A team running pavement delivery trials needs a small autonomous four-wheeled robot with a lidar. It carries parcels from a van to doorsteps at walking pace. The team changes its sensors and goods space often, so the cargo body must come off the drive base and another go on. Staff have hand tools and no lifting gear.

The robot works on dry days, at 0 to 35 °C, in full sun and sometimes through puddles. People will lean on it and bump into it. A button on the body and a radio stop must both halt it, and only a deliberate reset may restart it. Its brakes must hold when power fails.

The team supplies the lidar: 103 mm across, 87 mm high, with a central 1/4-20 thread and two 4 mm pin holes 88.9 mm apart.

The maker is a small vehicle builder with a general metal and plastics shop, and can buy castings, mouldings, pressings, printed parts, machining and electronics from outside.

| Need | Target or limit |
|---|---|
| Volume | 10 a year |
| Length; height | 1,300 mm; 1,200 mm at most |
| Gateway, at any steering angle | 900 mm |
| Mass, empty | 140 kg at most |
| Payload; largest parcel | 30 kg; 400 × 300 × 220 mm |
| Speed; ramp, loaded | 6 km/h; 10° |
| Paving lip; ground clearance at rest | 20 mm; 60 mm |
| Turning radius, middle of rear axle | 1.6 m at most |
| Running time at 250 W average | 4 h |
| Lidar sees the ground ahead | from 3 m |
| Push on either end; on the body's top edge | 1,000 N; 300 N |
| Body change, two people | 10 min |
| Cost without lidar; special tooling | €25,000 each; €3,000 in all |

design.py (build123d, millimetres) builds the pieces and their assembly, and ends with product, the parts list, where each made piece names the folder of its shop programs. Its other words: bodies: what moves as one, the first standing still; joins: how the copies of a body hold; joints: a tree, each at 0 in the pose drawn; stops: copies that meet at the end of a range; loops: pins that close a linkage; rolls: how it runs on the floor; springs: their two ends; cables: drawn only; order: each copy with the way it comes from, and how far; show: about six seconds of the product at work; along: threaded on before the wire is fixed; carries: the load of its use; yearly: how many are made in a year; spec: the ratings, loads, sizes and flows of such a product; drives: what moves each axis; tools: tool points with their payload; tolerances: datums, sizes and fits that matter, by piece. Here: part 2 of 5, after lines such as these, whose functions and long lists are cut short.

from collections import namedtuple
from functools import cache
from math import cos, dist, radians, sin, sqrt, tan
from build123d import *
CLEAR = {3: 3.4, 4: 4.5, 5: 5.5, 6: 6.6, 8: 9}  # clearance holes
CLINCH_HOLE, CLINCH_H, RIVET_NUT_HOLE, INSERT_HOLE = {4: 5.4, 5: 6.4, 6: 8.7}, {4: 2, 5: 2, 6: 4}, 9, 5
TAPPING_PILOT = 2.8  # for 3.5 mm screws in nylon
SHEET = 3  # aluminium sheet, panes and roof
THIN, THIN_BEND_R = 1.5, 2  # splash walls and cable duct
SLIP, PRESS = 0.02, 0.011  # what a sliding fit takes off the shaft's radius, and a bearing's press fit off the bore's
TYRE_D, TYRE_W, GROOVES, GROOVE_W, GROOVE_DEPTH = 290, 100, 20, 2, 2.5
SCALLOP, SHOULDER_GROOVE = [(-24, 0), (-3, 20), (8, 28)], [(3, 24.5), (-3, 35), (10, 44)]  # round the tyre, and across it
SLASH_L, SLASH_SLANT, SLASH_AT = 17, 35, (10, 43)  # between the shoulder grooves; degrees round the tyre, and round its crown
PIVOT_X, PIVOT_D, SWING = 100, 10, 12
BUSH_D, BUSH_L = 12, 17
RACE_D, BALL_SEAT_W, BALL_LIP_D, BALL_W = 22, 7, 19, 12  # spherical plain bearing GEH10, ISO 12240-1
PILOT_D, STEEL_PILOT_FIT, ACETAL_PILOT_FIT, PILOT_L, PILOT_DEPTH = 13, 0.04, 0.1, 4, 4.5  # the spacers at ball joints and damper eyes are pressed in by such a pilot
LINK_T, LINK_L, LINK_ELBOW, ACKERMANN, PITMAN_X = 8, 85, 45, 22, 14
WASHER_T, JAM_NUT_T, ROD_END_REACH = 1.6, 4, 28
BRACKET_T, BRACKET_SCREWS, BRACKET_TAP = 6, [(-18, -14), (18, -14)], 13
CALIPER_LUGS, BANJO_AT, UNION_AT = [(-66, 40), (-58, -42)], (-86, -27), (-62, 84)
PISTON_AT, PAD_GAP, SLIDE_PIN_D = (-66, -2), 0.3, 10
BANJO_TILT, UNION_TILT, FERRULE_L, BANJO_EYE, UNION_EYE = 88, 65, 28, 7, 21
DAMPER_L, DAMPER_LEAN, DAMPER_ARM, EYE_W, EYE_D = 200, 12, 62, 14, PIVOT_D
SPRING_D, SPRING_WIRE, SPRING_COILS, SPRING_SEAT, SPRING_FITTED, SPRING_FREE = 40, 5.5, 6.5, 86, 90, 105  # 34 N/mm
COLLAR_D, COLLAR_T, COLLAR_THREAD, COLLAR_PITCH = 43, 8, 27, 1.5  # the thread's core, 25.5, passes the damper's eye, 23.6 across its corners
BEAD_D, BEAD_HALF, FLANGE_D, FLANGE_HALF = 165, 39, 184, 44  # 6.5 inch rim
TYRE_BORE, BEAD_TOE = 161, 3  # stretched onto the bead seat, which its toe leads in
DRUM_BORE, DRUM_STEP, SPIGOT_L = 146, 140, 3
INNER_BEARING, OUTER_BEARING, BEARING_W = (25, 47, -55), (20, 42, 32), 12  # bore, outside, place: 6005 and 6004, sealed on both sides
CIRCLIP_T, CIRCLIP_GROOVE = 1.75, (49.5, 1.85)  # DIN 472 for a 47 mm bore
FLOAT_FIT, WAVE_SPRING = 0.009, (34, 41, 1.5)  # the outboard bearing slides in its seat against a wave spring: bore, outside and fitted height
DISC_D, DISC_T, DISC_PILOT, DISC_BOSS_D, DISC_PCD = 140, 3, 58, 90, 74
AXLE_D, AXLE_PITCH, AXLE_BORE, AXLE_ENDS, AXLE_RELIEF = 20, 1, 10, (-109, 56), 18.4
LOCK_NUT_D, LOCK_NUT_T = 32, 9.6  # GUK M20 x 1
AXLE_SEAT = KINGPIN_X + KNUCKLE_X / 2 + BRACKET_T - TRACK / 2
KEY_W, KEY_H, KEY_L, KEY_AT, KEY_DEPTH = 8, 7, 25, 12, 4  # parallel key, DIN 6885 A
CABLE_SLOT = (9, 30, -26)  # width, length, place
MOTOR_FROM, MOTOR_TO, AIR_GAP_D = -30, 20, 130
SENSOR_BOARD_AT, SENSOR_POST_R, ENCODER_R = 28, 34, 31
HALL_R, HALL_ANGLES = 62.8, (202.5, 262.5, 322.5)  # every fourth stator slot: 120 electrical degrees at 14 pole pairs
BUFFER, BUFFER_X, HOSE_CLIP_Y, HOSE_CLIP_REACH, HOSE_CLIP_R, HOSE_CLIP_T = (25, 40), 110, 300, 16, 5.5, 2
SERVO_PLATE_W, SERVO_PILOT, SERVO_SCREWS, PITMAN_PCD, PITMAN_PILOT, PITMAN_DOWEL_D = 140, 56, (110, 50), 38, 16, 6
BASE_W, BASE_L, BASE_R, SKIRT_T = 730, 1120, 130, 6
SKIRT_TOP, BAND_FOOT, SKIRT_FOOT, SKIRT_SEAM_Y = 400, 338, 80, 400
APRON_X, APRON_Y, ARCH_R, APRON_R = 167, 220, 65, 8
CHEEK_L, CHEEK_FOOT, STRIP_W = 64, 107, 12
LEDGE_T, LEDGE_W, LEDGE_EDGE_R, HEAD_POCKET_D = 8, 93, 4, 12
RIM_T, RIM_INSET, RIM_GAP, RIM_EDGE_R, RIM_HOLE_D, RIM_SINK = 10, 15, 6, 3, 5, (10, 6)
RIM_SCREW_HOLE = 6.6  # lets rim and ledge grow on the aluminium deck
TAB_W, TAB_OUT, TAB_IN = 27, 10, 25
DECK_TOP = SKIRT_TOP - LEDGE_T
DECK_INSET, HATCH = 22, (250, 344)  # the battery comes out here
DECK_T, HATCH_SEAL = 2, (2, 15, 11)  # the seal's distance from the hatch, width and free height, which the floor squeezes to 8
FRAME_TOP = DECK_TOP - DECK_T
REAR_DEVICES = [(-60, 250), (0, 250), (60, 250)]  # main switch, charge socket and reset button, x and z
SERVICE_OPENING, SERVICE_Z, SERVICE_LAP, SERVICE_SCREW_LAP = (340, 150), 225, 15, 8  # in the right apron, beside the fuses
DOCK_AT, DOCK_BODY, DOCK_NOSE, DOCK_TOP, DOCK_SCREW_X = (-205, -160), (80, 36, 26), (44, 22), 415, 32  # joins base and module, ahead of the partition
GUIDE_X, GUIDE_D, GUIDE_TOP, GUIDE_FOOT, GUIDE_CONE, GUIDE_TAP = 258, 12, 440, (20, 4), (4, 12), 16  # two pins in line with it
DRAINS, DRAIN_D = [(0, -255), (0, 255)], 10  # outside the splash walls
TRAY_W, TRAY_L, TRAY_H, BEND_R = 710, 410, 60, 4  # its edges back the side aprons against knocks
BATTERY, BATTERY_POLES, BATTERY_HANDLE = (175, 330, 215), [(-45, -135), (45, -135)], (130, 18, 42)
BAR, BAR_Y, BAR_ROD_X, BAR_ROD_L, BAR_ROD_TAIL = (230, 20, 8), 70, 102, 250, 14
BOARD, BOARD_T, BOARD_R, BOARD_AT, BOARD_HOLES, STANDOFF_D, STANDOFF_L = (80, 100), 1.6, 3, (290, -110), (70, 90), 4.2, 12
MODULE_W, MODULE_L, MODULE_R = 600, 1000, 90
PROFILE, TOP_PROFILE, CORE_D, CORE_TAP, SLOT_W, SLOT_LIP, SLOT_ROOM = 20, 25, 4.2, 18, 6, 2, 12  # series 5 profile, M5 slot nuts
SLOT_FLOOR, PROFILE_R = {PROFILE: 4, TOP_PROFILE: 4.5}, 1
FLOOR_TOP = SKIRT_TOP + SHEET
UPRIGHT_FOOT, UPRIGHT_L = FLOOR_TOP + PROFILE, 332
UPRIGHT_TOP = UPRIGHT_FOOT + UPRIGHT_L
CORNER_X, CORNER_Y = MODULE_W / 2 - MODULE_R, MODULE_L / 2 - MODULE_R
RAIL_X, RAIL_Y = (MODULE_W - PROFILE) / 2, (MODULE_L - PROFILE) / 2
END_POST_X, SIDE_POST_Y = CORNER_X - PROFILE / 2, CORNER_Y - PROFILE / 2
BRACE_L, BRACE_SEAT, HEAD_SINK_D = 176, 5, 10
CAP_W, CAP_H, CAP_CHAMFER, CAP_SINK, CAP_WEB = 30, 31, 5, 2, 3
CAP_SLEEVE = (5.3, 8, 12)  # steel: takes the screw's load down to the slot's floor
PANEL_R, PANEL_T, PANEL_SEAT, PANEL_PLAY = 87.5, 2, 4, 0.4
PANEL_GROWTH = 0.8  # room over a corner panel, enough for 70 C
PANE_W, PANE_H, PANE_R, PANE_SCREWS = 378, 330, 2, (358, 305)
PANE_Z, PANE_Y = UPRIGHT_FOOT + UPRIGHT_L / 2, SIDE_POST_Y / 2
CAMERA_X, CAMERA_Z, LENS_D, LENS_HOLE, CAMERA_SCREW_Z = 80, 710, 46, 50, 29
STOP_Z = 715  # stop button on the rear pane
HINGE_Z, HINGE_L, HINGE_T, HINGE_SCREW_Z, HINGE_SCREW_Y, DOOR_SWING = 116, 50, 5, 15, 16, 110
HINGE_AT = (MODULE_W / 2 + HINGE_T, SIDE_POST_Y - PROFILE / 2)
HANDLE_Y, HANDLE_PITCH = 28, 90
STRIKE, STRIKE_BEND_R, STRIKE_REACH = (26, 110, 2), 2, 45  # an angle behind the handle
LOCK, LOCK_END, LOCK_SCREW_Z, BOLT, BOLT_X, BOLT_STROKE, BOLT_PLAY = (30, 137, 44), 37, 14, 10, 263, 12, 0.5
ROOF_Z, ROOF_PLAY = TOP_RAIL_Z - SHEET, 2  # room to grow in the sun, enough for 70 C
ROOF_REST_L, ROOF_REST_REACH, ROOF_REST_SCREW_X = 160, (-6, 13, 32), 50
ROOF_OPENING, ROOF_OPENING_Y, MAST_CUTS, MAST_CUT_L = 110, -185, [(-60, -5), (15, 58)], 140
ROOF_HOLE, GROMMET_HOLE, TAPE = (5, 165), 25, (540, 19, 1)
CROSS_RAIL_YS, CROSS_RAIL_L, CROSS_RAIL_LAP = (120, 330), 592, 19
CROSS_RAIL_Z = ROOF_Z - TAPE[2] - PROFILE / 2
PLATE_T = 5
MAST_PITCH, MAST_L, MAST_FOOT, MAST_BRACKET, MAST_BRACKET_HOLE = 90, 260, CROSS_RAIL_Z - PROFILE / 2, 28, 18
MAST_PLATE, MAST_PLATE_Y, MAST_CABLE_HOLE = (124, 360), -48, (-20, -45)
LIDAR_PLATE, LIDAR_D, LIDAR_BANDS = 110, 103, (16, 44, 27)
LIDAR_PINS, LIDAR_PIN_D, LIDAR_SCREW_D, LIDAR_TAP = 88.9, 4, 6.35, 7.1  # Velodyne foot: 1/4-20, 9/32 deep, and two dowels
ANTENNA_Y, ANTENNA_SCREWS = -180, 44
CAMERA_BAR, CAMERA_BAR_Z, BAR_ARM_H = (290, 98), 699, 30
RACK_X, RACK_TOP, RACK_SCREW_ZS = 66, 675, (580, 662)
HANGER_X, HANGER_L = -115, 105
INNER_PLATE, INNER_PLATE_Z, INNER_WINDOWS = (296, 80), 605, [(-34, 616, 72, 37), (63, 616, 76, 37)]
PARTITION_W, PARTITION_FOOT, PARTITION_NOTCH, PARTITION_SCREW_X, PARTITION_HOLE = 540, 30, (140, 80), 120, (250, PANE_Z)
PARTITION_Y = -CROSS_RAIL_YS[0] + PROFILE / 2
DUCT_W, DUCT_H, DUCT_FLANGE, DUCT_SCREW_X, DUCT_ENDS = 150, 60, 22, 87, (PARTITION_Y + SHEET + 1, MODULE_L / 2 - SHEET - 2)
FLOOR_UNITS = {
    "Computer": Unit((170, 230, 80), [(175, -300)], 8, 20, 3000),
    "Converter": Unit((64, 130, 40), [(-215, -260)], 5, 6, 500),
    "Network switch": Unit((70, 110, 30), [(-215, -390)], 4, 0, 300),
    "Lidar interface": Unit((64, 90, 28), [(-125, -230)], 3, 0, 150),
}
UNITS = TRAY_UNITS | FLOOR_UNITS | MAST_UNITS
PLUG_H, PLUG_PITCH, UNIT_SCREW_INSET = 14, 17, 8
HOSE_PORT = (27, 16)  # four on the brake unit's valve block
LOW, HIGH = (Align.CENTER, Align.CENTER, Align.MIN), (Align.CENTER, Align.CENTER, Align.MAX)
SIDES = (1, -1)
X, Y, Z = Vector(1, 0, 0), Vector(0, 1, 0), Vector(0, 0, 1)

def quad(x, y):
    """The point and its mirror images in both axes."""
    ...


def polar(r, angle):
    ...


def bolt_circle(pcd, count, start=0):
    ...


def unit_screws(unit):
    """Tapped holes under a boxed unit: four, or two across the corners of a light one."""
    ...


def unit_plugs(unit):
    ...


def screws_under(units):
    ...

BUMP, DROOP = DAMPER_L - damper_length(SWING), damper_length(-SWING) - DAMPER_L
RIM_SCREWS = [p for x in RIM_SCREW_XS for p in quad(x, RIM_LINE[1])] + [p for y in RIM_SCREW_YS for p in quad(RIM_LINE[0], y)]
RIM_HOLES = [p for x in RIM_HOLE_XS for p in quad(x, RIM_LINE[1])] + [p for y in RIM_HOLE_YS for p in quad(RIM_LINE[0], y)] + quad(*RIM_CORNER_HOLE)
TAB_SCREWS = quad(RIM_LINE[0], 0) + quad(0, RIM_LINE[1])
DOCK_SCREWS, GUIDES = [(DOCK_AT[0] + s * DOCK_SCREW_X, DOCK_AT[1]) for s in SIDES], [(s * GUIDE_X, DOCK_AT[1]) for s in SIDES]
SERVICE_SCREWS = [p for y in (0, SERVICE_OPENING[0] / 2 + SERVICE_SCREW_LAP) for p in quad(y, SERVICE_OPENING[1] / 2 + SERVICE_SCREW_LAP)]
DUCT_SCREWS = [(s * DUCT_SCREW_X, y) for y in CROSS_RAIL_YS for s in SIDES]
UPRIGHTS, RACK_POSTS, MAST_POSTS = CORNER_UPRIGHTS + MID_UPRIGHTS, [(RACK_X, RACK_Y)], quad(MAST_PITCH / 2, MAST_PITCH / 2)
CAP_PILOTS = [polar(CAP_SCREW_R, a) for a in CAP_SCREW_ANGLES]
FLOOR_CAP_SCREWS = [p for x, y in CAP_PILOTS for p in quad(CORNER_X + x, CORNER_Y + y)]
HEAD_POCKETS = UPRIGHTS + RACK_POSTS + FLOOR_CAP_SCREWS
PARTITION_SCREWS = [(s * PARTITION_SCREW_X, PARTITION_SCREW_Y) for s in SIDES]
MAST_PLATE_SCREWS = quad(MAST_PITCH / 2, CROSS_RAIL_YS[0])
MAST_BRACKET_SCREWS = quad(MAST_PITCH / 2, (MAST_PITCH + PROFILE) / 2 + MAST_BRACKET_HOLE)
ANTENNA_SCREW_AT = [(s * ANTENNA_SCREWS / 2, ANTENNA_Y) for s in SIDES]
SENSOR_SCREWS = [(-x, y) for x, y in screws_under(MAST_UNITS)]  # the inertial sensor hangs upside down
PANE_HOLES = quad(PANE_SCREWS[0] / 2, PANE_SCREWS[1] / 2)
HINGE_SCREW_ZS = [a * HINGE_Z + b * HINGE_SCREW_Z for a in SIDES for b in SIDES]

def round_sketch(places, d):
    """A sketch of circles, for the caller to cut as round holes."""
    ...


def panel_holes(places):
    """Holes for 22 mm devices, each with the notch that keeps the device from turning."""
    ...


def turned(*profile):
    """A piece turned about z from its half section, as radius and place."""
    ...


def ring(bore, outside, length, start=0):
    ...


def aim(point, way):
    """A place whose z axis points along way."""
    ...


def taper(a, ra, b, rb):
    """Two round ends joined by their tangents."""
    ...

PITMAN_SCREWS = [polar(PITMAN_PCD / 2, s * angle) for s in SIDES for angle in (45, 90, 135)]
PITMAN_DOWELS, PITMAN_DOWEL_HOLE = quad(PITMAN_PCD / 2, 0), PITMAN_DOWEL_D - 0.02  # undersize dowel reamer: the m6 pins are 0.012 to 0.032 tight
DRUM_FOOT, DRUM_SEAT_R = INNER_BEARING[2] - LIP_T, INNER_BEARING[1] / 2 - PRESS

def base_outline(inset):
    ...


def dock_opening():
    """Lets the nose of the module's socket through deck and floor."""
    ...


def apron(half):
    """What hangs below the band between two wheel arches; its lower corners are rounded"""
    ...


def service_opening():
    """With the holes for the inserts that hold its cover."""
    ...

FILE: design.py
def skirt(keep):
    with BuildPart() as wall:
        with BuildSketch(Plane.XY.offset(BAND_FOOT)):
            add(base_outline(0))
            add(base_outline(SKIRT_T), mode=Mode.SUBTRACT)
        extrude(amount=DECK_TOP - BAND_FOOT)
        for plane, reach, half in ((Plane.XZ, BASE_L / 2, APRON_X), (Plane.YZ, BASE_W / 2, APRON_Y)):
            with BuildSketch(plane.offset(reach - SKIRT_T), plane.offset(-reach)):
                add(apron(half))
            extrude(amount=SKIRT_T)
        with BuildSketch(Plane.XZ.offset(-BASE_L / 2)):
            add(panel_holes(REAR_DEVICES))
        extrude(amount=SKIRT_T, mode=Mode.SUBTRACT)
        with BuildSketch(Plane.YZ.offset(-BASE_W / 2)):
            add(service_opening())
        extrude(amount=SKIRT_T, mode=Mode.SUBTRACT)
        split(bisect_by=Plane.XZ.offset(-SKIRT_SEAM_Y), keep=keep)
    return wall.part


def make_skirt():
    """Front and both sides in one hot-bent sheet; the seams lie over the rear wheels."""
    return skirt(Keep.TOP)


def make_rear_skirt():
    """The short rear end, with the main switch, charge socket and reset button."""
    return skirt(Keep.BOTTOM)


def make_service_cover():
    """Comes off for the fuses."""
    with BuildPart() as cover:
        with BuildSketch():
            RectangleRounded(SERVICE_OPENING[0] + 2 * SERVICE_LAP, SERVICE_OPENING[1] + 2 * SERVICE_LAP, 8)
            add(round_sketch(SERVICE_SCREWS, CLEAR[4]), mode=Mode.SUBTRACT)
        extrude(amount=SHEET)
    return cover.part


def make_cheek():
    with BuildPart() as cheek:
        with BuildSketch() as outline:
            Rectangle(CHEEK_L, DECK_TOP - CHEEK_FOOT, align=(Align.MIN, Align.MIN))
            fillet(outline.vertices().group_by(Axis.Y)[0].sort_by(Axis.X)[-1], APRON_R)
        extrude(amount=SKIRT_T / 2, both=True)
    return cheek.part


def make_edge_strip():
    """Thickens the edge of a side apron."""
    with BuildPart() as strip:
        Box(STRIP_W, DECK_TOP - SKIRT_FOOT - APRON_R, SKIRT_T, align=(Align.MIN, Align.MIN, Align.CENTER))
    return strip.part


def make_ledge():
    """Top of the skirt. The module stands on it, and its wide holes take the heads under the module's floor."""
    with BuildPart() as ledge:
        extrude(base_outline(0), amount=LEDGE_T)
        fillet(ledge.edges().group_by(Axis.Z)[-1], LEDGE_EDGE_R)
        extrude(base_outline(LEDGE_W), amount=LEDGE_T, mode=Mode.SUBTRACT)
        for places, d in ((RIM_SCREWS + TAB_SCREWS, RIM_SCREW_HOLE), (HEAD_POCKETS, HEAD_POCKET_D)):
            with Locations(*places):
                Hole(d / 2)
    return ledge.part


def module_outline(margin):
    with BuildSketch() as outline:
        RectangleRounded(MODULE_W + 2 * margin, MODULE_L + 2 * margin, MODULE_R + margin)
    return outline.sketch


def make_rim():
    with BuildPart() as rim:
        extrude(base_outline(RIM_INSET), amount=RIM_T)
        fillet(rim.edges().group_by(Axis.Z)[-1], RIM_EDGE_R)
        extrude(module_outline(RIM_GAP), amount=RIM_T, mode=Mode.SUBTRACT)
        with Locations(*[(x, y, RIM_T) for x, y in RIM_SCREWS]):
            CounterBoreHole(RIM_SCREW_HOLE / 2, RIM_SINK[0] / 2, RIM_SINK[1])
        for places, d in ((TAB_SCREWS, RIM_SCREW_HOLE), (RIM_HOLES, RIM_HOLE_D)):
            with Locations(*places):
                Hole(d / 2)
    return rim.part


def make_module_tab():
    """Reaches from the rim into the slot of the module's bottom rail and holds it down."""
    with BuildPart() as tab:
        with BuildSketch():
            with Locations(((TAB_OUT - TAB_IN) / 2, 0)):
                RectangleRounded(TAB_OUT + TAB_IN, TAB_W, 1.5)
            Circle(CLEAR[5] / 2, mode=Mode.SUBTRACT)
        extrude(amount=SHEET)
    return tab.part


# ---------------------------------------------------------------- module


def slot_points(size):
    """One T-slot of a profile, opening toward +x."""
    face, floor = size / 2, SLOT_FLOOR[size]
    half = [(face, -SLOT_W / 2), (face - SLOT_LIP, -SLOT_W / 2), (face - SLOT_LIP, -SLOT_ROOM / 2), (floor + 3.1, -SLOT_ROOM / 2), (floor, 3.1 - SLOT_ROOM / 2)]
    return half + [(x, -y) for x, y in reversed(half)]


@cache
def profile_section(size):
    with BuildSketch() as section:
        RectangleRounded(size, size, PROFILE_R)
        with PolarLocations(0, 4):
            Polygon(*slot_points(size), align=None, mode=Mode.SUBTRACT)
        Circle(CORE_D / 2, mode=Mode.SUBTRACT)
    return section.sketch


def rail(size, length, holes=()):
    """A profile along x, with upright holes for the screws that go into the uprights' cores."""
    with BuildPart() as piece:
        with BuildSketch(Plane.YZ):
            add(profile_section(size))
        extrude(amount=length / 2, both=True)
        for x in holes:
            with Locations((x, 0)):
                Hole(CLEAR[5] / 2)
    return piece.part


def post(length, ends):
    """A profile that stands on z = 0, with its core tapped M5 at the given heights."""
    with BuildPart() as piece:
        extrude(profile_section(PROFILE), amount=length)
        with Locations(*[(0, 0, z) for z in ends]):
            Cylinder(5 / 2, 2 * CORE_TAP, mode=Mode.SUBTRACT)
    return piece.part


END_RAIL_HOLES, SIDE_RAIL_HOLES = (-END_POST_X, END_POST_X), (-SIDE_POST_Y, 0, SIDE_POST_Y)


def make_bottom_end_rail():
    return rail(PROFILE, 2 * CORNER_X, END_RAIL_HOLES)


def make_bottom_side_rail():
    return rail(PROFILE, 2 * CORNER_Y, SIDE_RAIL_HOLES)


def top_rail(length, holes):
    """Counterbored to the slot's floor, on which each screw or its sleeve bears."""
    with BuildPart() as piece:
        add(rail(TOP_PROFILE, length, holes))
        with Locations(*[(x, 0, SLOT_FLOOR[TOP_PROFILE]) for x in holes]):
            Cylinder(HEAD_SINK_D / 2, TOP_PROFILE, align=LOW, mode=Mode.SUBTRACT)
    return piece.part


def make_top_end_rail():
    return top_rail(2 * CORNER_X, END_RAIL_HOLES)


def make_top_side_rail():
    return top_rail(2 * CORNER_Y, SIDE_RAIL_HOLES)


CROSS_RAIL_STEP = UPRIGHT_TOP - CROSS_RAIL_Z


def make_cross_rail():
    """Carries roof and mast; its ends are stepped to pass under the top rails."""
    with BuildPart() as piece:
        add(rail(PROFILE, CROSS_RAIL_L, (-RAIL_X, RAIL_X)))
        with Locations(*[(s * CROSS_RAIL_L / 2, 0, CROSS_RAIL_STEP) for s in SIDES]):
            Box(2 * CROSS_RAIL_LAP, PROFILE, PROFILE, align=LOW, mode=Mode.SUBTRACT)
    return piece.part


BRACE_END = (BRACE_L - PROFILE) / 2  # the middle of each mitre
BRACE_REACH = BRACE_END * sqrt(2)  # from the corner of the rails' inner faces


def make_brace():
    """Mitred at both ends, long side toward +y; each screw stands square to its mitre."""
    with BuildPart() as brace:
        add(rail(PROFILE, BRACE_L))
        for s in SIDES:
            mitre = Plane(origin=(s * BRACE_END, 0, 0), z_dir=(-s, 1, 0))
            split(bisect_by=mitre)
            with Locations(mitre):
                Hole(CLEAR[5] / 2)
            with Locations(mitre.offset(BRACE_SEAT)):
                Cylinder(HEAD_SINK_D / 2, PROFILE, align=LOW, mode=Mode.SUBTRACT)
    return brace.part


def make_upright():
    return post(UPRIGHT_L, (0, UPRIGHT_L))


def make_mast_post():
    return post(MAST_L, (0, MAST_L))


def make_rack_post():
    return post(RACK_TOP - FLOOR_TOP, (0,))


def make_rack_hanger():
    """Ties the inner plate's free end to the camera bar."""
    with BuildPart() as piece:
        extrude(profile_section(PROFILE), amount=HANGER_L)
    return piece.part


def make_floor():
    """Carries the goods and the module's electronics."""
    with BuildPart() as floor:
        with BuildSketch():
            add(module_outline(0))
            for places, d in ((UPRIGHTS + RACK_POSTS, CLEAR[5]), (FLOOR_CAP_SCREWS + DOCK_SCREWS + screws_under(FLOOR_UNITS), CLEAR[4]), (PARTITION_SCREWS, CLINCH_HOLE[5]), (DRAINS, DRAIN_D)):
                add(round_sketch(places, d), mode=Mode.SUBTRACT)
            add(dock_opening(), mode=Mode.SUBTRACT)
            with Locations(GUIDES[0]):
                SlotCenterToCenter(4, GUIDE_D + 0.5, mode=Mode.SUBTRACT)
            add(round_sketch(GUIDES[1:], GUIDE_D + 0.5), mode=Mode.SUBTRACT)
        extrude(amount=SHEET)
    return floor.part


def make_bottom_cap():
    """Fills the corner between two bottom rails; its groove takes the corner panel."""
    with BuildPart() as cap:
        with BuildSketch(Plane.XZ) as section:
            with Locations((MODULE_R - PROFILE / 2, PROFILE / 2)):
                Rectangle(PROFILE, PROFILE)
            chamfer(section.vertices().group_by(Axis.Y)[-1].sort_by(Axis.X)[-1], 1)
            with Locations((PANEL_R - PANEL_T / 2, PROFILE)):
                Rectangle(PANEL_T + 2 * PANEL_PLAY, 2 * PANEL_SEAT, mode=Mode.SUBTRACT)
        revolve(axis=Axis.Z, revolution_arc=90)
        with Locations(*CAP_PILOTS):
            Cylinder(TAPPING_PILOT / 2, 13, align=LOW, mode=Mode.SUBTRACT)
    return cap.part


def make_top_cap():
    """Rounds the corner, hoods the ends of two top rails, and closes the gap to the brace with a web."""
    middle = MODULE_R - PROFILE / 2
    inner, web_edge = middle - CAP_W / 2 + 1, 2 * middle - TOP_PROFILE - BRACE_REACH + PROFILE / sqrt(2) + 1  # x + y along the brace
    screws = [(middle, -PROFILE / 2), (-PROFILE / 2, middle)]
    with BuildSketch() as section:
        with Locations((middle, CAP_H / 2)):
            Rectangle(CAP_W, CAP_H)
        chamfer(section.vertices().group_by(Axis.Y)[-1].sort_by(Axis.X)[-1], CAP_CHAMFER)
        fillet(section.vertices().group_by(Axis.Y)[-1].sort_by(Axis.X)[0], 2)
    with BuildPart() as cap:
        with BuildSketch(Plane.XZ):
            add(section.sketch)
            with Locations((PANEL_R - PANEL_T / 2, 0)):
                Rectangle(PANEL_T + 2 * PANEL_PLAY, 2 * (PANEL_SEAT + PANEL_GROWTH), mode=Mode.SUBTRACT)
            with Locations((middle - 4.5, 0)):
                RectangleRounded(13, 2 * TOP_PROFILE, 3, mode=Mode.SUBTRACT)  # hollow from below
        revolve(axis=Axis.Z, revolution_arc=90)
        for plane, way in ((Plane.XZ, 1), (Plane.YZ, -1)):
            with BuildSketch(plane):
                add(section.sketch)
                with Locations((middle, 0)):
                    Rectangle(TOP_PROFILE + 2 * PANEL_PLAY, 2 * TOP_PROFILE, mode=Mode.SUBTRACT)
            extrude(amount=way * PROFILE)
        with BuildSketch(Plane.XY.offset((TOP_PROFILE + PROFILE) / 2)):
            with BuildLine():
                CenterArc((0, 0), inner, 0, 90)
                Polyline((0, inner), (-PROFILE, inner), (-PROFILE, web_edge + PROFILE), (web_edge + PROFILE, -PROFILE), (inner, -PROFILE), (inner, 0))
            make_face()
        extrude(amount=CAP_WEB, dir=-Z)
        with Locations(*[(x, y, CAP_H) for x, y in screws]):
            CounterBoreHole(CAP_SLEEVE[1] / 2 + 0.15, HEAD_SINK_D / 2 + 0.25, CAP_SINK)
    return cap.part


PANEL_H, PANEL_ARC = UPRIGHT_L + 2 * PANEL_SEAT, 89.4  # just short of a quarter, to slide in between the uprights


def make_corner_panel():
    with BuildPart() as panel:
        with BuildSketch(Plane.XZ):
            with Locations((PANEL_R - PANEL_T / 2, PANEL_H / 2)):
                Rectangle(PANEL_T, PANEL_H)
        revolve(axis=Axis.Z, revolution_arc=PANEL_ARC)
    return panel.part


def pane(*holes):
    """Seen from outside, with its outer face on top."""
    with BuildPart() as piece:
        with BuildSketch():
            RectangleRounded(PANE_W, PANE_H, PANE_R)
            for places, d in holes:
                add(round_sketch(places, d), mode=Mode.SUBTRACT)
        extrude(amount=SHEET)
    return piece.part


PANE_HOLE_D = 6.5  # lets the acrylic grow


def make_front_window():
    return pane((PANE_HOLES, PANE_HOLE_D), ([(s * CAMERA_X, CAMERA_Z - PANE_Z) for s in SIDES], LENS_HOLE))


def make_side_pane():
    return pane((PANE_HOLES, PANE_HOLE_D))


def make_rear_pane():
    """Of aluminium, since it takes the blow on the stop button."""
    with BuildPart() as piece:
        add(pane((PANE_HOLES, PANE_HOLE_D)))
        extrude(panel_holes([(0, STOP_Z - PANE_Z)]), amount=SHEET, mode=Mode.SUBTRACT)
    return piece.part


def make_door():
    hinges = [(HINGE_AT[1] - HINGE_SCREW_Y - PANE_Y, z) for z in HINGE_SCREW_ZS]
    return pane((hinges + [(HANDLE_Y - PANE_Y, s * HANDLE_PITCH / 2) for s in SIDES], CLEAR[5]))


STRIKE_FRONT = STRIKE[0] - PROFILE / 2  # the flange's outer face, from the handle's screws
STRIKE_EYE = MODULE_W / 2 - SHEET - BOLT_X  # from the door's inner face


def make_strike_plate():
    """Backs the handle at z = 0 and gives the magnet something to pull; the lock's bolt passes through its flange."""
    (width, length, t), corner = STRIKE, (Align.MAX, Align.MIN)
    with BuildPart() as plate:
        with BuildSketch(Plane.XZ):
            with Locations((STRIKE_FRONT, 0)):
                RectangleRounded(2 * width, 2 * STRIKE_REACH, STRIKE_BEND_R + t, align=corner)
                with Locations((-t, t)):
                    RectangleRounded(2 * width, 2 * STRIKE_REACH, STRIKE_BEND_R, align=corner, mode=Mode.SUBTRACT)
                Rectangle(width, STRIKE_REACH, align=corner, mode=Mode.INTERSECT)
        extrude(amount=length / 2, both=True)
        with BuildSketch(Plane.YZ):
            with Locations((0, STRIKE_EYE)):
                RectangleRounded(BOLT + 4, BOLT + 2 * BOLT_PLAY, 1)
        extrude(amount=STRIKE_FRONT, mode=Mode.SUBTRACT)
        with Locations(*quad(0, HANDLE_PITCH / 2)):
            Hole(CLEAR[5] / 2)
    return plate.part


def make_roof():
    inner = (RAIL_X - TOP_PROFILE / 2, RAIL_Y - TOP_PROFILE / 2)
    with BuildPart() as roof:
        with BuildSketch() as outline:
            Rectangle(2 * (inner[0] - ROOF_PLAY), 2 * (inner[1] - ROOF_PLAY))
            chamfer(outline.vertices(), BRACE_L / sqrt(2))
            with Locations((0, ROOF_OPENING_Y)):
                RectangleRounded(ROOF_OPENING, ROOF_OPENING, 2, mode=Mode.SUBTRACT)
            for left, right in MAST_CUTS:
                with Locations(((left + right) / 2, 0)):
                    RectangleRounded(right - left, MAST_CUT_L, 2, mode=Mode.SUBTRACT)
            add(round_sketch([ROOF_HOLE], GROMMET_HOLE), mode=Mode.SUBTRACT)
        extrude(amount=SHEET)
    return roof.part


def make_roof_rest():
    """Hangs under a top end rail, whose middle is y = 0, and carries the roof's end."""
    (heel, step, toe), top = ROOF_REST_REACH, ROOF_Z - UPRIGHT_TOP
    with BuildPart() as rest:
        with BuildSketch(Plane.YZ) as section:
            Polygon((heel, -PLATE_T), (toe, -PLATE_T), (toe, top), (step, top), (step, 0), (heel, 0), align=None)
            fillet(section.vertices().group_by(Axis.X)[-1], 2)
        extrude(amount=ROOF_REST_L / 2, both=True)
        with Locations(*quad(ROOF_REST_SCREW_X, 0)):
            Hole(CLEAR[5] / 2)
    return rest.part


def make_mast_plate():
    """Hangs under two cross rails and carries mast, antenna and inertial sensor."""
    with BuildPart() as plate:
        with BuildSketch():
            with Locations((0, MAST_PLATE_Y)):
                RectangleRounded(*MAST_PLATE, 6)
            for places, d in ((MAST_POSTS + MAST_PLATE_SCREWS, CLEAR[5]), (MAST_BRACKET_SCREWS, 5), (ANTENNA_SCREW_AT + SENSOR_SCREWS, CLEAR[4]), ([(0, ANTENNA_Y), MAST_CABLE_HOLE], GROMMET_HOLE)):
                add(round_sketch(places, d), mode=Mode.SUBTRACT)
        extrude(amount=PLATE_T)
    return plate.part

def make_lidar_plate():
    with BuildPart() as plate:
        with BuildSketch():
            RectangleRounded(LIDAR_PLATE, LIDAR_PLATE, 2)
            for places, d in ((MAST_POSTS, CLEAR[5]), ([(0, 0)], CLEAR[6]), (quad(LIDAR_PINS / 2, 0), LIDAR_PIN_D)):
                add(round_sketch(places, d), mode=Mode.SUBTRACT)
        extrude(amount=PLATE_T)
    return plate.part


CAMERA_SCREWS = [(a * CAMERA_X, CAMERA_Z + b * CAMERA_SCREW_Z) for a in SIDES for b in SIDES]
BAR_END_SCREWS = [(s * END_POST_X, CAMERA_BAR_Z) for s in SIDES]


def make_camera_bar():
    """Spans the two front uprights; drawn at its height above the ground."""
    with BuildPart() as bar:
        with BuildSketch() as outline:
            with Locations((0, CAMERA_BAR_Z)):
                Rectangle(*CAMERA_BAR)
                Rectangle(2 * CORNER_X - 2, BAR_ARM_H)
            fillet(outline.vertices(), 4)
            for places, d in (([(s * CAMERA_X, CAMERA_Z) for s in SIDES], LENS_D + 1), (CAMERA_SCREWS, 4), (BAR_END_SCREWS + [(x, RACK_SCREW_ZS[1]) for x in (RACK_X, HANGER_X)], CLEAR[5])):
                add(round_sketch(places, d), mode=Mode.SUBTRACT)
        extrude(amount=PLATE_T)
    return bar.part


def make_inner_plate():
    with BuildPart() as plate:
        with BuildSketch():
            with Locations((0, INNER_PLATE_Z)):
                RectangleRounded(*INNER_PLATE, 6)
            for x, z, w, h in INNER_WINDOWS:
                with Locations((x, z)):
                    RectangleRounded(w, h, 7, mode=Mode.SUBTRACT)
            add(round_sketch([(x, RACK_SCREW_ZS[0]) for x in (RACK_X, HANGER_X)], CLEAR[5]), mode=Mode.SUBTRACT)
        extrude(amount=SHEET)
    return plate.part


PARTITION_H = ROOF_Z - 1 - FLOOR_TOP


def make_partition():
    """Parts the electronics from the goods; its foot points to +y."""
    with BuildPart() as wall:
        with BuildSketch(Plane.YZ):
            RectangleRounded(2 * PARTITION_FOOT, 2 * PARTITION_H, BEND_R + SHEET, align=(Align.MIN, Align.MIN))
            with Locations((SHEET, SHEET)):
                RectangleRounded(2 * PARTITION_FOOT, 2 * PARTITION_H, BEND_R, align=(Align.MIN, Align.MIN), mode=Mode.SUBTRACT)
            Rectangle(2 * PARTITION_FOOT, 2 * PARTITION_H, mode=Mode.INTERSECT)
        extrude(amount=PARTITION_W / 2, both=True)
        with BuildSketch(Plane.XZ):
            with Locations((0, PARTITION_H)):
                RectangleRounded(PARTITION_NOTCH[0], 2 * PARTITION_NOTCH[1], 10)
            add(round_sketch([(s * PARTITION_SCREW_X, CROSS_RAIL_Z - FLOOR_TOP) for s in SIDES], CLEAR[5]))
            add(round_sketch([(PARTITION_HOLE[0], PARTITION_HOLE[1] - FLOOR_TOP)], GROMMET_HOLE))
        extrude(amount=-SHEET, mode=Mode.SUBTRACT)
        with Locations(*[(x, y - PARTITION_Y) for x, y in PARTITION_SCREWS]):
            Hole(CLEAR[6] / 2)
    return wall.part


def make_cable_duct():
    """A hat section under the cross rails, whose underside is z = 0. It keeps the goods off the leads, the inertial sensor and the stop button's contacts."""
    half, brim = DUCT_W / 2, DUCT_W / 2 + DUCT_FLANGE
    inside, outside = [(half - THIN, THIN - DUCT_H), (half - THIN, 0), (brim, 0)], [(brim, -THIN), (half, -THIN), (half, -DUCT_H)]
    with BuildPart() as duct:
        with BuildSketch(Plane.XZ.offset(-DUCT_ENDS[0])) as section:
            Polygon(*[(x, z) for x, z in inside + outside][::-1], *[(-x, z) for x, z in inside + outside], align=None)
            for corners, r in (((inside[0], outside[1]), THIN_BEND_R), ((inside[1], outside[2]), THIN_BEND_R + THIN)):
                fillet(section.vertices().filter_by(lambda v: any(dist((abs(v.X), v.Y), c) < 0.01 for c in corners)), r)
        extrude(amount=DUCT_ENDS[0] - DUCT_ENDS[1])
        with Locations(*DUCT_SCREWS):
            Hole(CLEAR[6] / 2)
    return duct.part


def make_controller_board():
    with BuildPart() as board:
        with BuildSketch():
            RectangleRounded(*BOARD, BOARD_R)
            add(round_sketch(quad(BOARD_HOLES[0] / 2, BOARD_HOLES[1] / 2), 3.2), mode=Mode.SUBTRACT)
        extrude(amount=BOARD_T)
    return board.part


# ---------------------------------------------------------------- standard parts

HEADS = {"ISO4762": {3: (5.5, 3), 4: (7, 4), 5: (8.5, 5), 6: (10, 6), 8: (13, 8), 10: (16, 10)}, "ISO7380": {3: (5.7, 1.65), 4: (7.6, 2.2), 5: (9.5, 2.75), 6: (10.5, 3.3)}, "ISO7045": {5: (9.5, 3.7)}}
NUTS = {"ISO7040": {5: (8, 6.2), 6: (10, 7), 8: (13, 9.2)}, "ISO4035": {8: (13, JAM_NUT_T)}}


def headed(d, length, head_d, head_h, domed, shank=()):
    """A screw that bears on z = 0, with a hexagon socket."""
    r = head_d / 2
    top = [(r, 0.15 * head_h), (0.9 * r, 0.4 * head_h), (0.45 * r, head_h)] if domed else [(r, 0.9 * head_h), (r - 0.1 * head_h, head_h)]
    with BuildPart() as screw:
        add(turned((0, -length), (0.4 * d, -length), (d / 2, 0.1 * d - length), *(shank or [(d / 2, 0)]), (r, 0), *top, (0, head_h)))
        with BuildSketch(Plane.XY.offset(head_h)):
            RegularPolygon((0.3 if domed else 0.4) * d, 6, major_radius=False)
        extrude(amount=-0.55 * head_h, mode=Mode.SUBTRACT)
    return screw.part


@cache
def make_screw(standard, d, length):
    return headed(d, length, *HEADS[standard][d], standard != "ISO4762")


def make_shoulder_screw(length):
    """ISO 7379, 10 mm shoulder, M8."""
    return headed(8, length + 13, 16, 7, False, [(8 / 2, -length), (PIVOT_D / 2 - SLIP, -length), (PIVOT_D / 2 - SLIP, 0)])


def make_set_screw():
    with BuildPart() as screw:
        add(turned((0, -8), (1.55, -8), (2, -7.5), (2, 0), (0, 0)))
        with BuildSketch():
            RegularPolygon(1, 6, major_radius=False)
        extrude(amount=-3, mode=Mode.SUBTRACT)
    return screw.part


def make_tapping_screw():
    return turned((0, -13), (0.35, -13), (1.75, -10.2), (1.75, 0), (3.3, 0), (3.3, 1.7), (2.25, 2.9), (0, 2.9))


def hexagon(d, flats, height):
    with BuildPart() as nut:
        with BuildSketch():
            RegularPolygon(flats / 2, 6, major_radius=False)
            Circle(d / 2, mode=Mode.SUBTRACT)
        extrude(amount=height)
    return nut.part


@cache
def make_nut(standard, d):
    flats, height = NUTS[standard][d]
    if standard == "ISO4035":
        return hexagon(d, flats, height)
    with BuildPart() as nut:
        add(hexagon(d, flats, 0.74 * height))
        add(ring(d, 0.8 * flats, height))
    return nut.part


def make_clinch_nut(d):
    r, height, shank = {4: 7.9, 5: 8.7, 6: 11}[d] / 2, CLINCH_H[d], CLINCH_HOLE[d] / 2
    return turned((d / 2, -0.9), (shank, -0.9), (shank, 0), (r, 0), (r, height), (d / 2, height))


def make_rivet_nut():
    """Knurled, and flush with the tube's top."""
    return ring(6, RIVET_NUT_HOLE, 14, -14)


def make_grommet(wall):
    """Slit, so that it goes round a lead whose plug has passed the hole."""
    r, bore, lip, lip_t = GROMMET_HOLE / 2, GROMMET_HOLE / 2 - 6, GROMMET_HOLE / 2 + 1, 1.5
    return turned((bore, -lip_t), (lip, -lip_t), (lip, 0), (r, 0), (r, wall), (lip, wall), (lip, wall + lip_t), (bore, wall + lip_t))


def make_hatch_seal():
    gap, width, height = HATCH_SEAL
    with BuildPart() as seal:
        with BuildSketch():
            for margin, mode in ((gap + width, Mode.ADD), (gap, Mode.SUBTRACT)):
                RectangleRounded(HATCH[0] + 2 * margin, HATCH[1] + 2 * margin, 15 + margin, mode=mode)
        extrude(amount=height)
    return seal.part


def make_axle_sleeve():
    """Seals the motor's cable in the axle's bore, which lies below z = 0."""
    return turned((4, -12), (AXLE_BORE / 2 - 0.3, -12), (AXLE_BORE / 2 + 0.15, -10), (AXLE_BORE / 2 + 0.15, 0), (8, 0), (8, 2), (5.5, 4), (4, 4))


def make_buffer():
    return turned((0, -18), (3, -18), (3, 0), (BUFFER[0] / 2, 0), (BUFFER[0] / 2, BUFFER[1]), (0, BUFFER[1]))


def make_hose_clip():
    """Lies on z = 0; the hose runs along y."""
    with BuildPart() as clip:
        with BuildSketch(Plane.XZ):
            with Locations((-7, 0)):
                Rectangle(HOSE_CLIP_REACH + 7, HOSE_CLIP_T, align=(Align.MIN, Align.MIN))
            with Locations((HOSE_CLIP_REACH, HOSE_CLIP_R + 0.1)):
                Circle(HOSE_CLIP_R)
                Circle(3.55, mode=Mode.SUBTRACT)
        extrude(amount=7.5, both=True)
        Hole(CLEAR[6] / 2)
    return clip.part


def make_roof_tape():
    with BuildPart() as tape:
        Box(*TAPE, align=LOW)
    return tape.part


def make_pin(d, length):
    return turned((0, 0), (0.4 * d, 0), (d / 2, 0.1 * d), (d / 2, length - 0.1 * d), (0.4 * d, length), (0, length))


def make_battery_rod():
    return turned((0, 0), (3, 0), (3, -BAR_ROD_L), (0, -BAR_ROD_L))


def make_slot_nut():
    """Lies along x in a 6 mm slot whose profile's face is z = 0; its sprung ball keeps it where it is set."""
    with BuildPart() as nut:
        with BuildSketch(Plane.YZ.offset(-5)):
            half = [(2.9, -0.5), (2.9, -SLOT_LIP), (5.7, -SLOT_LIP), (5.7, -2.8), (3.5, -5)]
            Polygon(*reversed(half), *[(-y, z) for y, z in half], align=None)
        extrude(amount=13)
        Hole(5 / 2)
        with Locations((5.5, 0, -4.45)):
            Sphere(1.5)
    return nut.part


def make_lock_nut():
    """GUK M20 x 1: a slotted nut with a nylon insert in its collar."""
    r = LOCK_NUT_D / 2
    with BuildPart() as nut:
        add(turned((AXLE_D / 2, 0), (13, 0), (r, 1.7), (r, 6), (14, 6.5), (14, LOCK_NUT_T - 1), (13, LOCK_NUT_T), (AXLE_D / 2, LOCK_NUT_T)))
        with PolarLocations(r, 4):
            Box(3.6, 4, 2 * LOCK_NUT_T, mode=Mode.SUBTRACT)
    return nut.part


def make_circlip():
    """DIN 472, 47 x 1.75, as it sits in its groove."""
    r = CIRCLIP_GROOVE[0] / 2
    with BuildPart() as clip:
        with BuildSketch():
            Circle(r)
            with Locations((0, 1)):
                Circle(r - 3.4, mode=Mode.SUBTRACT)
            eyes = [polar(r - 4, 90 + s * 25) for s in SIDES]
            add(round_sketch(eyes, 6))
            add(round_sketch(eyes, 2.5), mode=Mode.SUBTRACT)
            Rectangle(11, r, align=(Align.CENTER, Align.MIN), mode=Mode.SUBTRACT)
        extrude(amount=CIRCLIP_T)
    return clip.part


def make_wave_spring():
    """Its crests are drawn 0.2 into the lip that they press on."""
    (bore, outside, height), t = WAVE_SPRING, 0.4
    pitch = (bore + outside) / 8
    wave = [(k * pitch + flat, 0 if k % 2 else height + 0.2 - t) for k in range(-3, 4) for flat in (-1.5, 1.5)]
    with BuildPart() as spring:
        with BuildSketch(Plane.XZ):
            Polygon(*wave, *[(x, z + t) for x, z in reversed(wave)], align=None)
        extrude(amount=outside, both=True)
        add(ring(bore, outside, 3 * height, -height), mode=Mode.INTERSECT)
    return spring.part


def make_bearing_ring(bearing, outer):
    """The balls are one ring on the outer race, and run in the inner race's groove"""
    bore, outside, _ = bearing
    with BuildPart() as race:
        add(ring(bore + 7.4, outside, BEARING_W) if outer else ring(bore, bore + 7, BEARING_W))
        with Locations((0, 0, BEARING_W / 2)):
            Torus(bore / 2 + 5.5, 3 if outer else 3.03, mode=Mode.ADD if outer else Mode.SUBTRACT)
    return race.part


def make_key():
    with BuildPart() as key:
        with BuildSketch(Plane.XZ):
            SlotOverall(KEY_L, KEY_W, rotation=90)
        extrude(amount=-KEY_H)
    return key.part


def make_bush():
    return turned((PIVOT_D / 2 + 0.01, 1 - BUSH_L), (BUSH_D / 2, 1 - BUSH_L), (BUSH_D / 2, 0), (9, 0), (9, 1), (PIVOT_D / 2 + 0.01, 1))


def make_ball(d, bore):
    with BuildPart() as ball:
        Sphere(d / 2)
        Cylinder(d, BALL_W, mode=Mode.INTERSECT)
        Hole(bore / 2)
    return ball.part


def make_ball_race():
    with BuildPart() as race:
        Cylinder(RACE_D / 2, BALL_SEAT_W)
        Sphere(9.04, mode=Mode.SUBTRACT)
    return race.part


def make_rod_end():
    """Male rod end SA8, ISO 12240-4; its shank points to +x."""
    with BuildPart() as end:
        Cylinder(12, 9)
        with Locations(aim((0, 0, 0), X)):
            Cylinder(4, 42, align=LOW)
        Sphere(8.04, mode=Mode.SUBTRACT)
    return end.part


# ---------------------------------------------------------------- bought units


def make_tyre():
    """Foam-filled scooter tyre with scalloped grooves."""
    crown, half, crown_r, lip = TYRE_D / 2, TYRE_W / 2, 61, FLANGE_D / 2 + 0.5
    shoulder = Vector(crown - crown_r, 0) + Vector(polar(crown_r, 51))
    w, (bow, bow_half), tip = GROOVE_W, SCALLOP[1], SCALLOP[2]
    with BuildPart() as groove:
        with BuildSketch(Plane.YZ.offset(crown - 30)):
            with BuildLine():
                for a in SIDES:
                    ThreePointArc((bow + a * w, -bow_half), (SCALLOP[0][0] + a * w * 0.6, 0), (bow + a * w, bow_half))
                    Polyline((bow - w, a * bow_half), (tip[0], a * (tip[1] + w / 2)), (tip[0] + w / 2, a * (tip[1] - w / 4)), (bow + w, a * bow_half))
            make_face()
            for s in SIDES:
                Polygon(*([(t - w, s * u) for t, u in SHOULDER_GROOVE] + [(t + w, s * u) for t, u in reversed(SHOULDER_GROOVE)])[::s], align=None)
        extrude(amount=35)
        with BuildSketch(Plane.XZ.rotated((0, 0, 180))):
            with BuildLine():
                floor = CenterArc((crown - crown_r, 0), crown_r - GROOVE_DEPTH, -70, 140)
                Line(floor @ 0, floor @ 1)
            make_face()
        revolve(axis=Axis.Z, mode=Mode.SUBTRACT)
    with BuildPart() as tyre:
        with BuildSketch(Plane.XZ):
            with BuildLine():
                ThreePointArc((shoulder.X, -shoulder.Y), (crown, 0), shoulder)
                for s in SIDES:
                    ThreePointArc((shoulder.X, s * shoulder.Y), (112, s * half), (lip, s * (FLANGE_HALF - 1)))
                    Polyline((lip, s * (FLANGE_HALF - 1)), (lip, s * BEAD_HALF), (TYRE_BORE / 2 + BEAD_TOE, s * BEAD_HALF), (TYRE_BORE / 2, s * (BEAD_HALF - BEAD_TOE)))
                Line((TYRE_BORE / 2, BEAD_TOE - BEAD_HALF), (TYRE_BORE / 2, BEAD_HALF - BEAD_TOE))
            make_face()
        revolve(axis=Axis.Z)
        with PolarLocations(0, GROOVES, 8):
            add(groove.part, mode=Mode.SUBTRACT)
        with PolarLocations(crown - crown_r, GROOVES, 8 + SLASH_AT[0]):
            with Locations(*[Rot(0, -s * SLASH_AT[1], 0) * Pos(crown_r, 0, 0) * Rot(s * SLASH_SLANT, 0, 0) for s in SIDES]):
                Box(2 * GROOVE_DEPTH, SLASH_L, w, mode=Mode.SUBTRACT)
    return tyre.part


SENSOR_POSTS = quad(SENSOR_POST_R, 0)
MOTOR_TERMINAL = (28, -18)  # radius and place
SENSOR_SOCKET, SENSOR_SOCKET_H = polar(32, 135), 6  # under the board, over a hole in the carrier's web


def make_stator():
    """Frameless outrunner stator on its keyed carrier."""
    foot, top, middle = INNER_BEARING[2] + BEARING_W, OUTER_BEARING[2], (MOTOR_FROM + MOTOR_TO) / 2
    with BuildPart() as stator:
        add(turned((12.5, foot), (15.5, foot), (15.5, foot + 5), (20, foot + 5), (20, middle - 4), (44, middle - 4), (44, middle + 4), (20, middle + 4), (20, top - 4), (13.5, top - 2), (13.5, top), (12.5, top)))
        with BuildSketch(Plane.XY.offset(MOTOR_FROM)):
            Circle(AIR_GAP_D / 2 - 0.5)
            Circle(42, mode=Mode.SUBTRACT)
            with PolarLocations(57, 24, 7.5):
                Rectangle(18, 2, mode=Mode.SUBTRACT)
        extrude(amount=MOTOR_TO - MOTOR_FROM)
        with Locations((0, 0, middle)):
            with PolarLocations(55, 24):
                Box(12, 10, MOTOR_TO - MOTOR_FROM + 12)  # windings
        with Locations(SENSOR_SOCKET):
            Hole(12 / 2)
        with Locations(*[(x, y, middle) for x, y in SENSOR_POSTS]):
            add(ring(3, 8, SENSOR_BOARD_AT - middle - 4, 4))
        with Locations((0, MOTOR_TERMINAL[0], MOTOR_TERMINAL[1])):
            Box(16, 10, 26, align=(Align.CENTER, Align.MIN, Align.CENTER))
        with Locations((0, 0, foot)):
            Box(KEY_W + 0.04, 15.8, KEY_AT + KEY_L / 2 + 1 - foot, align=(Align.CENTER, Align.MIN, Align.MIN), mode=Mode.SUBTRACT)
        with Locations((0, 0, CABLE_SLOT[2] + 1)):
            Box(CABLE_SLOT[0] + 1, 22, CABLE_SLOT[1], align=(Align.CENTER, Align.MIN, Align.CENTER), mode=Mode.SUBTRACT)
    return stator.part


def make_magnet_ring():
    with BuildPart() as rotor:
        add(ring(AIR_GAP_D + 1, DRUM_BORE - 0.1, MOTOR_TO - MOTOR_FROM, MOTOR_FROM))
        with PolarLocations(AIR_GAP_D / 2, 28):
            Box(7, 1.5, 2 * BEAD_HALF, mode=Mode.SUBTRACT)  # gaps between the magnets
    return rotor.part


def make_sensor_board():
    """Its three Hall sensors stand in the stator's slots and face the magnets; its encoder head faces the ring on the cover."""
    reach = AIR_GAP_D / 2 - 0.7
    with BuildPart() as board:
        with BuildSketch():
            Circle(reach)
            Polygon((0, 0), *[polar(2 * reach, a) for a in (HALL_ANGLES[0] - 5, HALL_ANGLES[1], HALL_ANGLES[2] + 5)], align=None, mode=Mode.INTERSECT)
            Circle(47)
            Circle(22, mode=Mode.SUBTRACT)
            add(round_sketch(SENSOR_POSTS, 3.2), mode=Mode.SUBTRACT)
        extrude(amount=BOARD_T)
        with Locations(*[Location(polar(HALL_R, a), a) for a in HALL_ANGLES]):
            Box(2.8, 1.5, SENSOR_BOARD_AT - MOTOR_TO + 8, align=HIGH)
        with Locations((0, ENCODER_R)):
            Box(8, 6, 4.5, align=LOW)
        with Locations(Location(SENSOR_SOCKET, 45)):
            Box(10, 5, SENSOR_SOCKET_H, align=HIGH)
    return board.part


DISC_FROM_BRACKET = DRUM_FOOT - AXLE_SEAT + BRACKET_T
CALIPER_BACK, LUG_LS, BOOT_LS, LUG_FLOAT = -16, (34, 24), (16, 6), 2


def make_caliper(hand):
    """Floats on two pins; a spring behind its piston applies it and oil releases it. Seen along the axle; z = 0 is the bracket's inboard face."""
    with BuildPart() as caliper:
        with BuildSketch(Plane.XY.offset(CALIPER_BACK + 4)) as plan:
            Polygon((-92, -22), (-76, -31), (-50, -31), (-50, 16), (-92, 16), align=None)
            fillet(plan.vertices(), 3)
        extrude(amount=DISC_FROM_BRACKET + DISC_T + 2 - CALIPER_BACK)
        chamfer(caliper.edges().group_by(Axis.Z)[0], 1.5)
        with Locations((0, 0, DISC_FROM_BRACKET + DISC_T / 2)):
            Cylinder(DISC_D / 2 + 2, DISC_T + 2 * PAD_GAP, mode=Mode.SUBTRACT)
        with Locations((-92, -3, -2)):
            Box(3, 26, 2, mode=Mode.SUBTRACT)  # seam of the two halves
        with Locations(PISTON_AT):
            Cylinder(13.5, 26, align=HIGH)  # piston and spring
            Cylinder(3.5, 32, align=HIGH)
        with BuildSketch(Plane.XY.offset(-32)):
            with Locations(PISTON_AT):
                RegularPolygon(4, 6, major_radius=False)  # the release screw, for pushing the robot without power
        extrude(amount=-5)
        with Locations((*BANJO_AT, CALIPER_BACK)):
            Cylinder(9, 12, align=LOW)  # inlet
        with Locations((-77, 10, 0)):
            Cylinder(3, 30, align=HIGH)  # bleed nipple
        for lug, root, length, boot in zip(CALIPER_LUGS, ((-66, 12), (-60, -26)), LUG_LS, BOOT_LS):
            with BuildSketch(Plane.XY.offset(-boot)):
                add(taper(lug, 8.5, root, 7))
            extrude(amount=boot + LUG_FLOAT - length)
        with Locations(*CALIPER_LUGS):
            Hole(SLIDE_PIN_D / 2 + 0.05)
        with Locations((*BANJO_AT, CALIPER_BACK)):
            Cylinder(5, 10, align=LOW, mode=Mode.SUBTRACT)
        if hand < 0:
            mirror(about=Plane.YZ, mode=Mode.REPLACE)
    return caliper.part


def make_slide_pin(length):
    """A sleeve that its screw clamps on the bracket; the caliper slides on it."""
    return ring(CLEAR[6], SLIDE_PIN_D, length, -length)


def make_caliper_boot(length):
    folds, bore = [(10.5 if k % 2 else 8.5, -2 * k) for k in range(length // 2 + 1)], SLIDE_PIN_D / 2 - 0.3  # stretched over the pin
    return turned((bore, 0), *folds, (bore, -length))


def ferrule():
    return turned((0, 0), (4.5, 0), (4.5, 11), (6.5, 12), (6.5, FERRULE_L), (0, FERRULE_L))


def make_banjo():
    """Hose fitting with its hollow bolt; its ferrule points to +x."""
    with BuildPart() as banjo:
        Cylinder(9, 14, align=LOW)
        Cylinder(5, 8, align=HIGH)
        with BuildSketch(Plane.XY.offset(14)):
            RegularPolygon(7, 6, major_radius=False)
        extrude(amount=7)
        with Locations(aim((0, 0, BANJO_EYE), X)):
            add(ferrule())
    return banjo.part


def make_hose_union():
    with BuildPart() as union:
        Cylinder(7, LUG_LS[0], align=LOW)
        with Locations((0, 0, UNION_EYE)):
            Cylinder(10, 16)
        with Locations(*[aim((0, 0, UNION_EYE), X * s) for s in SIDES]):
            add(ferrule())
        Hole(CLEAR[6] / 2)
    return union.part


DAMPER_BODY, DAMPER_ROOM = (20, 150), (90, 140)


def damper_eye(bore):
    with BuildPart() as eye:
        with BuildSketch(Plane.XZ):
            Circle(9.5)
            Rectangle(14, DAMPER_BODY[0], align=(Align.CENTER, Align.MIN))
            Circle(bore / 2, mode=Mode.SUBTRACT)
        extrude(amount=EYE_W / 2, both=True)
    return eye.part


def make_damper_body():
    (foot, top), (low, high) = DAMPER_BODY, DAMPER_ROOM
    with BuildPart() as body:
        add(turned((0, foot), (13, foot), (13, SPRING_SEAT - 4), (COLLAR_D / 2, SPRING_SEAT - 4), (COLLAR_D / 2, SPRING_SEAT), (13, SPRING_SEAT), (13, top), (5.03, top), (5.03, high), (10, high), (10, low), (0, low)))
        add(damper_eye(BUSH_D))
    return body.part


def make_damper_bush():  # the lower eye's bearing on its screw
    return ring(EYE_D + 0.02, BUSH_D, EYE_W, -EYE_W / 2)


DAMPER_THREAD = (SPRING_SEAT + SPRING_FITTED - 4, SPRING_SEAT + SPRING_FITTED + COLLAR_T + 2)


def make_damper_rod():
    """With its piston, which ends the droop, and its buffer, which ends the bump."""
    piston, buffer, (low, high) = DAMPER_ROOM[1] - DROOP, DAMPER_BODY[1] + BUMP, DAMPER_THREAD
    with BuildPart() as rod:
        add(turned((0, piston - 8), (9.97, piston - 8), (9.97, piston), (5, piston), (5, buffer), (10, buffer), (10, low), (COLLAR_THREAD / 2, low), (COLLAR_THREAD / 2, high), (0, high)))
        with Locations(Location((0, 0, DAMPER_L), (0, 180, 0))):
            add(damper_eye(PILOT_D))
    return rod.part


SERVO_D, SERVO_H, SERVO_OUTPUT, SERVO_PIN_HOLE = 80, 135, 50, PITMAN_DOWEL_D + 0.1
SERVO_PLUGS = [(14, 0), (-14, 0)]


def make_servo_case():
    with BuildPart() as case:
        with BuildSketch():
            RectangleRounded(SERVO_SCREWS[0] + 16, SERVO_SCREWS[1] + 16, 8)
            add(round_sketch(quad(SERVO_SCREWS[0] / 2, SERVO_SCREWS[1] / 2), CLEAR[6]), mode=Mode.SUBTRACT)
        extrude(amount=LINK_T)
        add(turned((0, -6), (SERVO_PILOT / 2, -6), (SERVO_PILOT / 2, 0), (SERVO_D / 2, 0), (SERVO_D / 2, 42), (34, 46), (34, SERVO_H - 3), (31, SERVO_H), (0, SERVO_H)))
        with Locations((0, 0, 12)):
            Cylinder(SERVO_OUTPUT / 2 + 0.03, 30, align=HIGH, mode=Mode.SUBTRACT)
        with Locations(*[(x, y, SERVO_H) for x, y in SERVO_PLUGS]):
            Cylinder(7, 10, align=LOW)
    return case.part


def make_servo_output():
    """Its flange is z = 0."""
    with BuildPart() as output:
        Cylinder(SERVO_OUTPUT / 2, LINK_T + 13.9, align=LOW)
        Cylinder(PITMAN_PILOT / 2, 4, align=HIGH)
        with Locations(*PITMAN_SCREWS):
            Cylinder(6 / 2, 12, align=LOW, mode=Mode.SUBTRACT)
        with Locations(*PITMAN_DOWELS):
            Cylinder(SERVO_PIN_HOLE / 2, LINK_T + 1, align=LOW, mode=Mode.SUBTRACT)
    return output.part


def make_battery():
    with BuildPart() as battery:
        Box(*BATTERY, align=LOW)
        fillet(battery.edges().filter_by(Axis.Z), 8)
        with Locations(*[(x, y, BATTERY[2]) for x, y in BATTERY_POLES]):
            Box(22, 22, PLUG_H, align=LOW)
        span, width, height = BATTERY_HANDLE
        with BuildSketch(Plane.XZ):
            with Locations((0, BATTERY[2])):
                RectangleRounded(span, 2 * height, 18)
                RectangleRounded(span - 20, 2 * height - 20, 8, mode=Mode.SUBTRACT)
        extrude(amount=width / 2, both=True)  # carrying handle
    return battery.part


def keyed_plug():
    with BuildPart() as body:
        Box(14, 12, PLUG_H, align=LOW)
        with Locations((7, 0, 0)):
            Box(4, 4, PLUG_H - 4, align=LOW)
    return body.part


def make_unit(name):
    unit = UNITS[name]
    width, length, height = unit.size
    with BuildPart() as box:
        Box(*unit.size, align=LOW)
        fillet(box.edges().filter_by(Axis.Z), 4)
        if unit.fins:
            with Locations((0, 0, height)):
                with GridLocations(0, length / (unit.fins + 1), 1, unit.fins):
                    with Locations(*quad(width / 2, 0)):
                        Box(width - 30, length / (2 * unit.fins + 2), 8, align=HIGH, mode=Mode.SUBTRACT)
        with Locations(*[(x, y, height) for x, y in unit_plugs(unit)]):
            add(keyed_plug())
        with Locations(*unit_screws(unit)):
            Cylinder(4 / 2, 10, align=LOW, mode=Mode.SUBTRACT)
    return box.part


def make_brake_unit():
    """Hydraulic power pack on its foot: pump motor, valve block with four hose ports, and oil tank with filler cap."""
    unit = UNITS["Brake unit"]
    width, length, height = unit.size
    with BuildPart() as pack:
        Box(width, length, 12, align=LOW)
        Box(width, length / 3, height, align=LOW)
        fillet(pack.edges().filter_by(Axis.Z), 4)
        for s, r in zip(SIDES, (28, 24)):
            with Locations(aim((0, 0, 42), Y * s)):
                Cylinder(r, length / 2 - 2, align=LOW)
        with Locations((0, length / 3, 42)):
            Cylinder(10, 38, align=LOW)
        with Locations(*[(x, y, height) for x, y in quad(*HOSE_PORT)]):
            add(ferrule())
        with Locations(*[(x, y, height) for x, y in unit_plugs(unit)]):
            add(keyed_plug())
        with Locations(*unit_screws(unit)):
            Cylinder(4 / 2, 10, align=LOW, mode=Mode.SUBTRACT)
    return pack.part


BARREL_L, BLOCK_GRIP = 20, 8
SWITCH_BLOCK, STOP_BLOCK = (60, 60, 46), (30, 40, 40)


def panel_device(*front):
    """A 22 mm device whose bezel bears on z = 0; its lug points to +y."""
    with BuildPart() as device:
        add(turned((0, -BARREL_L), (11, -BARREL_L), (11, 0), (14.5, 0), *front))
        Box(3, 12.5, 2.5, align=(Align.CENTER, Align.MIN, Align.MAX))
    return device.part


def make_contact_block(size):
    """Goes on the end of a device's barrel, and stays with the harness when the panel comes off."""
    with BuildPart() as block:
        Box(*size, align=HIGH)
        fillet(block.edges().filter_by(Axis.Z), 3)
        Hole(11, BLOCK_GRIP + 1)
    return block.part


def make_stop_button():
    return panel_device((14.5, 10), (9, 10), (9, 18), (20, 18), (20, 24), (16, 29), (0, 31))


def make_main_switch():
    with BuildPart() as switch:
        add(panel_device((14.5, 5), (0, 5)))
        Box(6, 24, 14, align=LOW)
    return switch.part


def make_charge_socket():
    with BuildPart() as socket:
        add(panel_device((14.5, 3), (9, 3), (9, 0), (0, 0)))
        with Locations(*bolt_circle(9, 3)):
            Hole(1.2, 12)  # the live contacts lie deep
    return socket.part


def make_reset_button():
    return panel_device((14.5, 7), (11, 7), (11, 6), (0, 6))


def dock_body(align):
    with BuildPart() as body:
        Box(*DOCK_BODY, align=align)
        fillet(body.edges().filter_by(Axis.Z), 4)
        with Locations(*quad(DOCK_SCREW_X, 0)):
            Cylinder(4 / 2, 10, align=align, mode=Mode.SUBTRACT)
    return body.part


def make_module_socket():
    """Hangs under the deck at z = 0; its nose floats 2 mm, and its live contacts lie deep."""
    with BuildPart() as socket:
        add(dock_body(HIGH))
        with BuildSketch():
            RectangleRounded(*DOCK_NOSE, 3)
        extrude(amount=DOCK_TOP - FRAME_TOP)
        chamfer(socket.edges().group_by(Axis.Z)[-1], 2)
        with Locations((0, 0, DOCK_TOP - FRAME_TOP)):
            with GridLocations(30, 0, 2, 1):
                Hole(2, 10)
            with GridLocations(5, 6, 4, 2):
                Hole(0.8, 10)
    return socket.part


def make_module_plug():
    """Stands on the floor at z = 0, and goes home as the module is lowered."""
    with BuildPart() as hood:
        add(dock_body(LOW))
        with BuildSketch():
            RectangleRounded(DOCK_NOSE[0] + 0.4, DOCK_NOSE[1] + 0.4, 3)
        extrude(amount=DOCK_TOP - FLOOR_TOP + 1, mode=Mode.SUBTRACT)
    return hood.part


def make_panel_block():
    """Twists into a slot whose profile's face is x = 0; the pane lies on +z."""
    reach, face = PANE_W / 2 + 1 - PANE_SCREWS[0] / 2, PROFILE / 2 - SHEET
    with BuildPart() as block:
        with BuildSketch(Plane.XZ):
            Polygon((0, -face), (reach + 7, -face), (reach + 7, face), (0, face), (0, 2.9), (-SLOT_LIP, 2.9), (-SLOT_LIP, 5.7), (-2.8, 5.7), (-5, 3.5), (-5, -3.5), (-2.8, -5.7), (-SLOT_LIP, -5.7), (-SLOT_LIP, -2.9), (0, -2.9), align=None)
        extrude(amount=9, both=True)
        with Locations((reach, 0)):
            Hole(5 / 2)
    return block.part
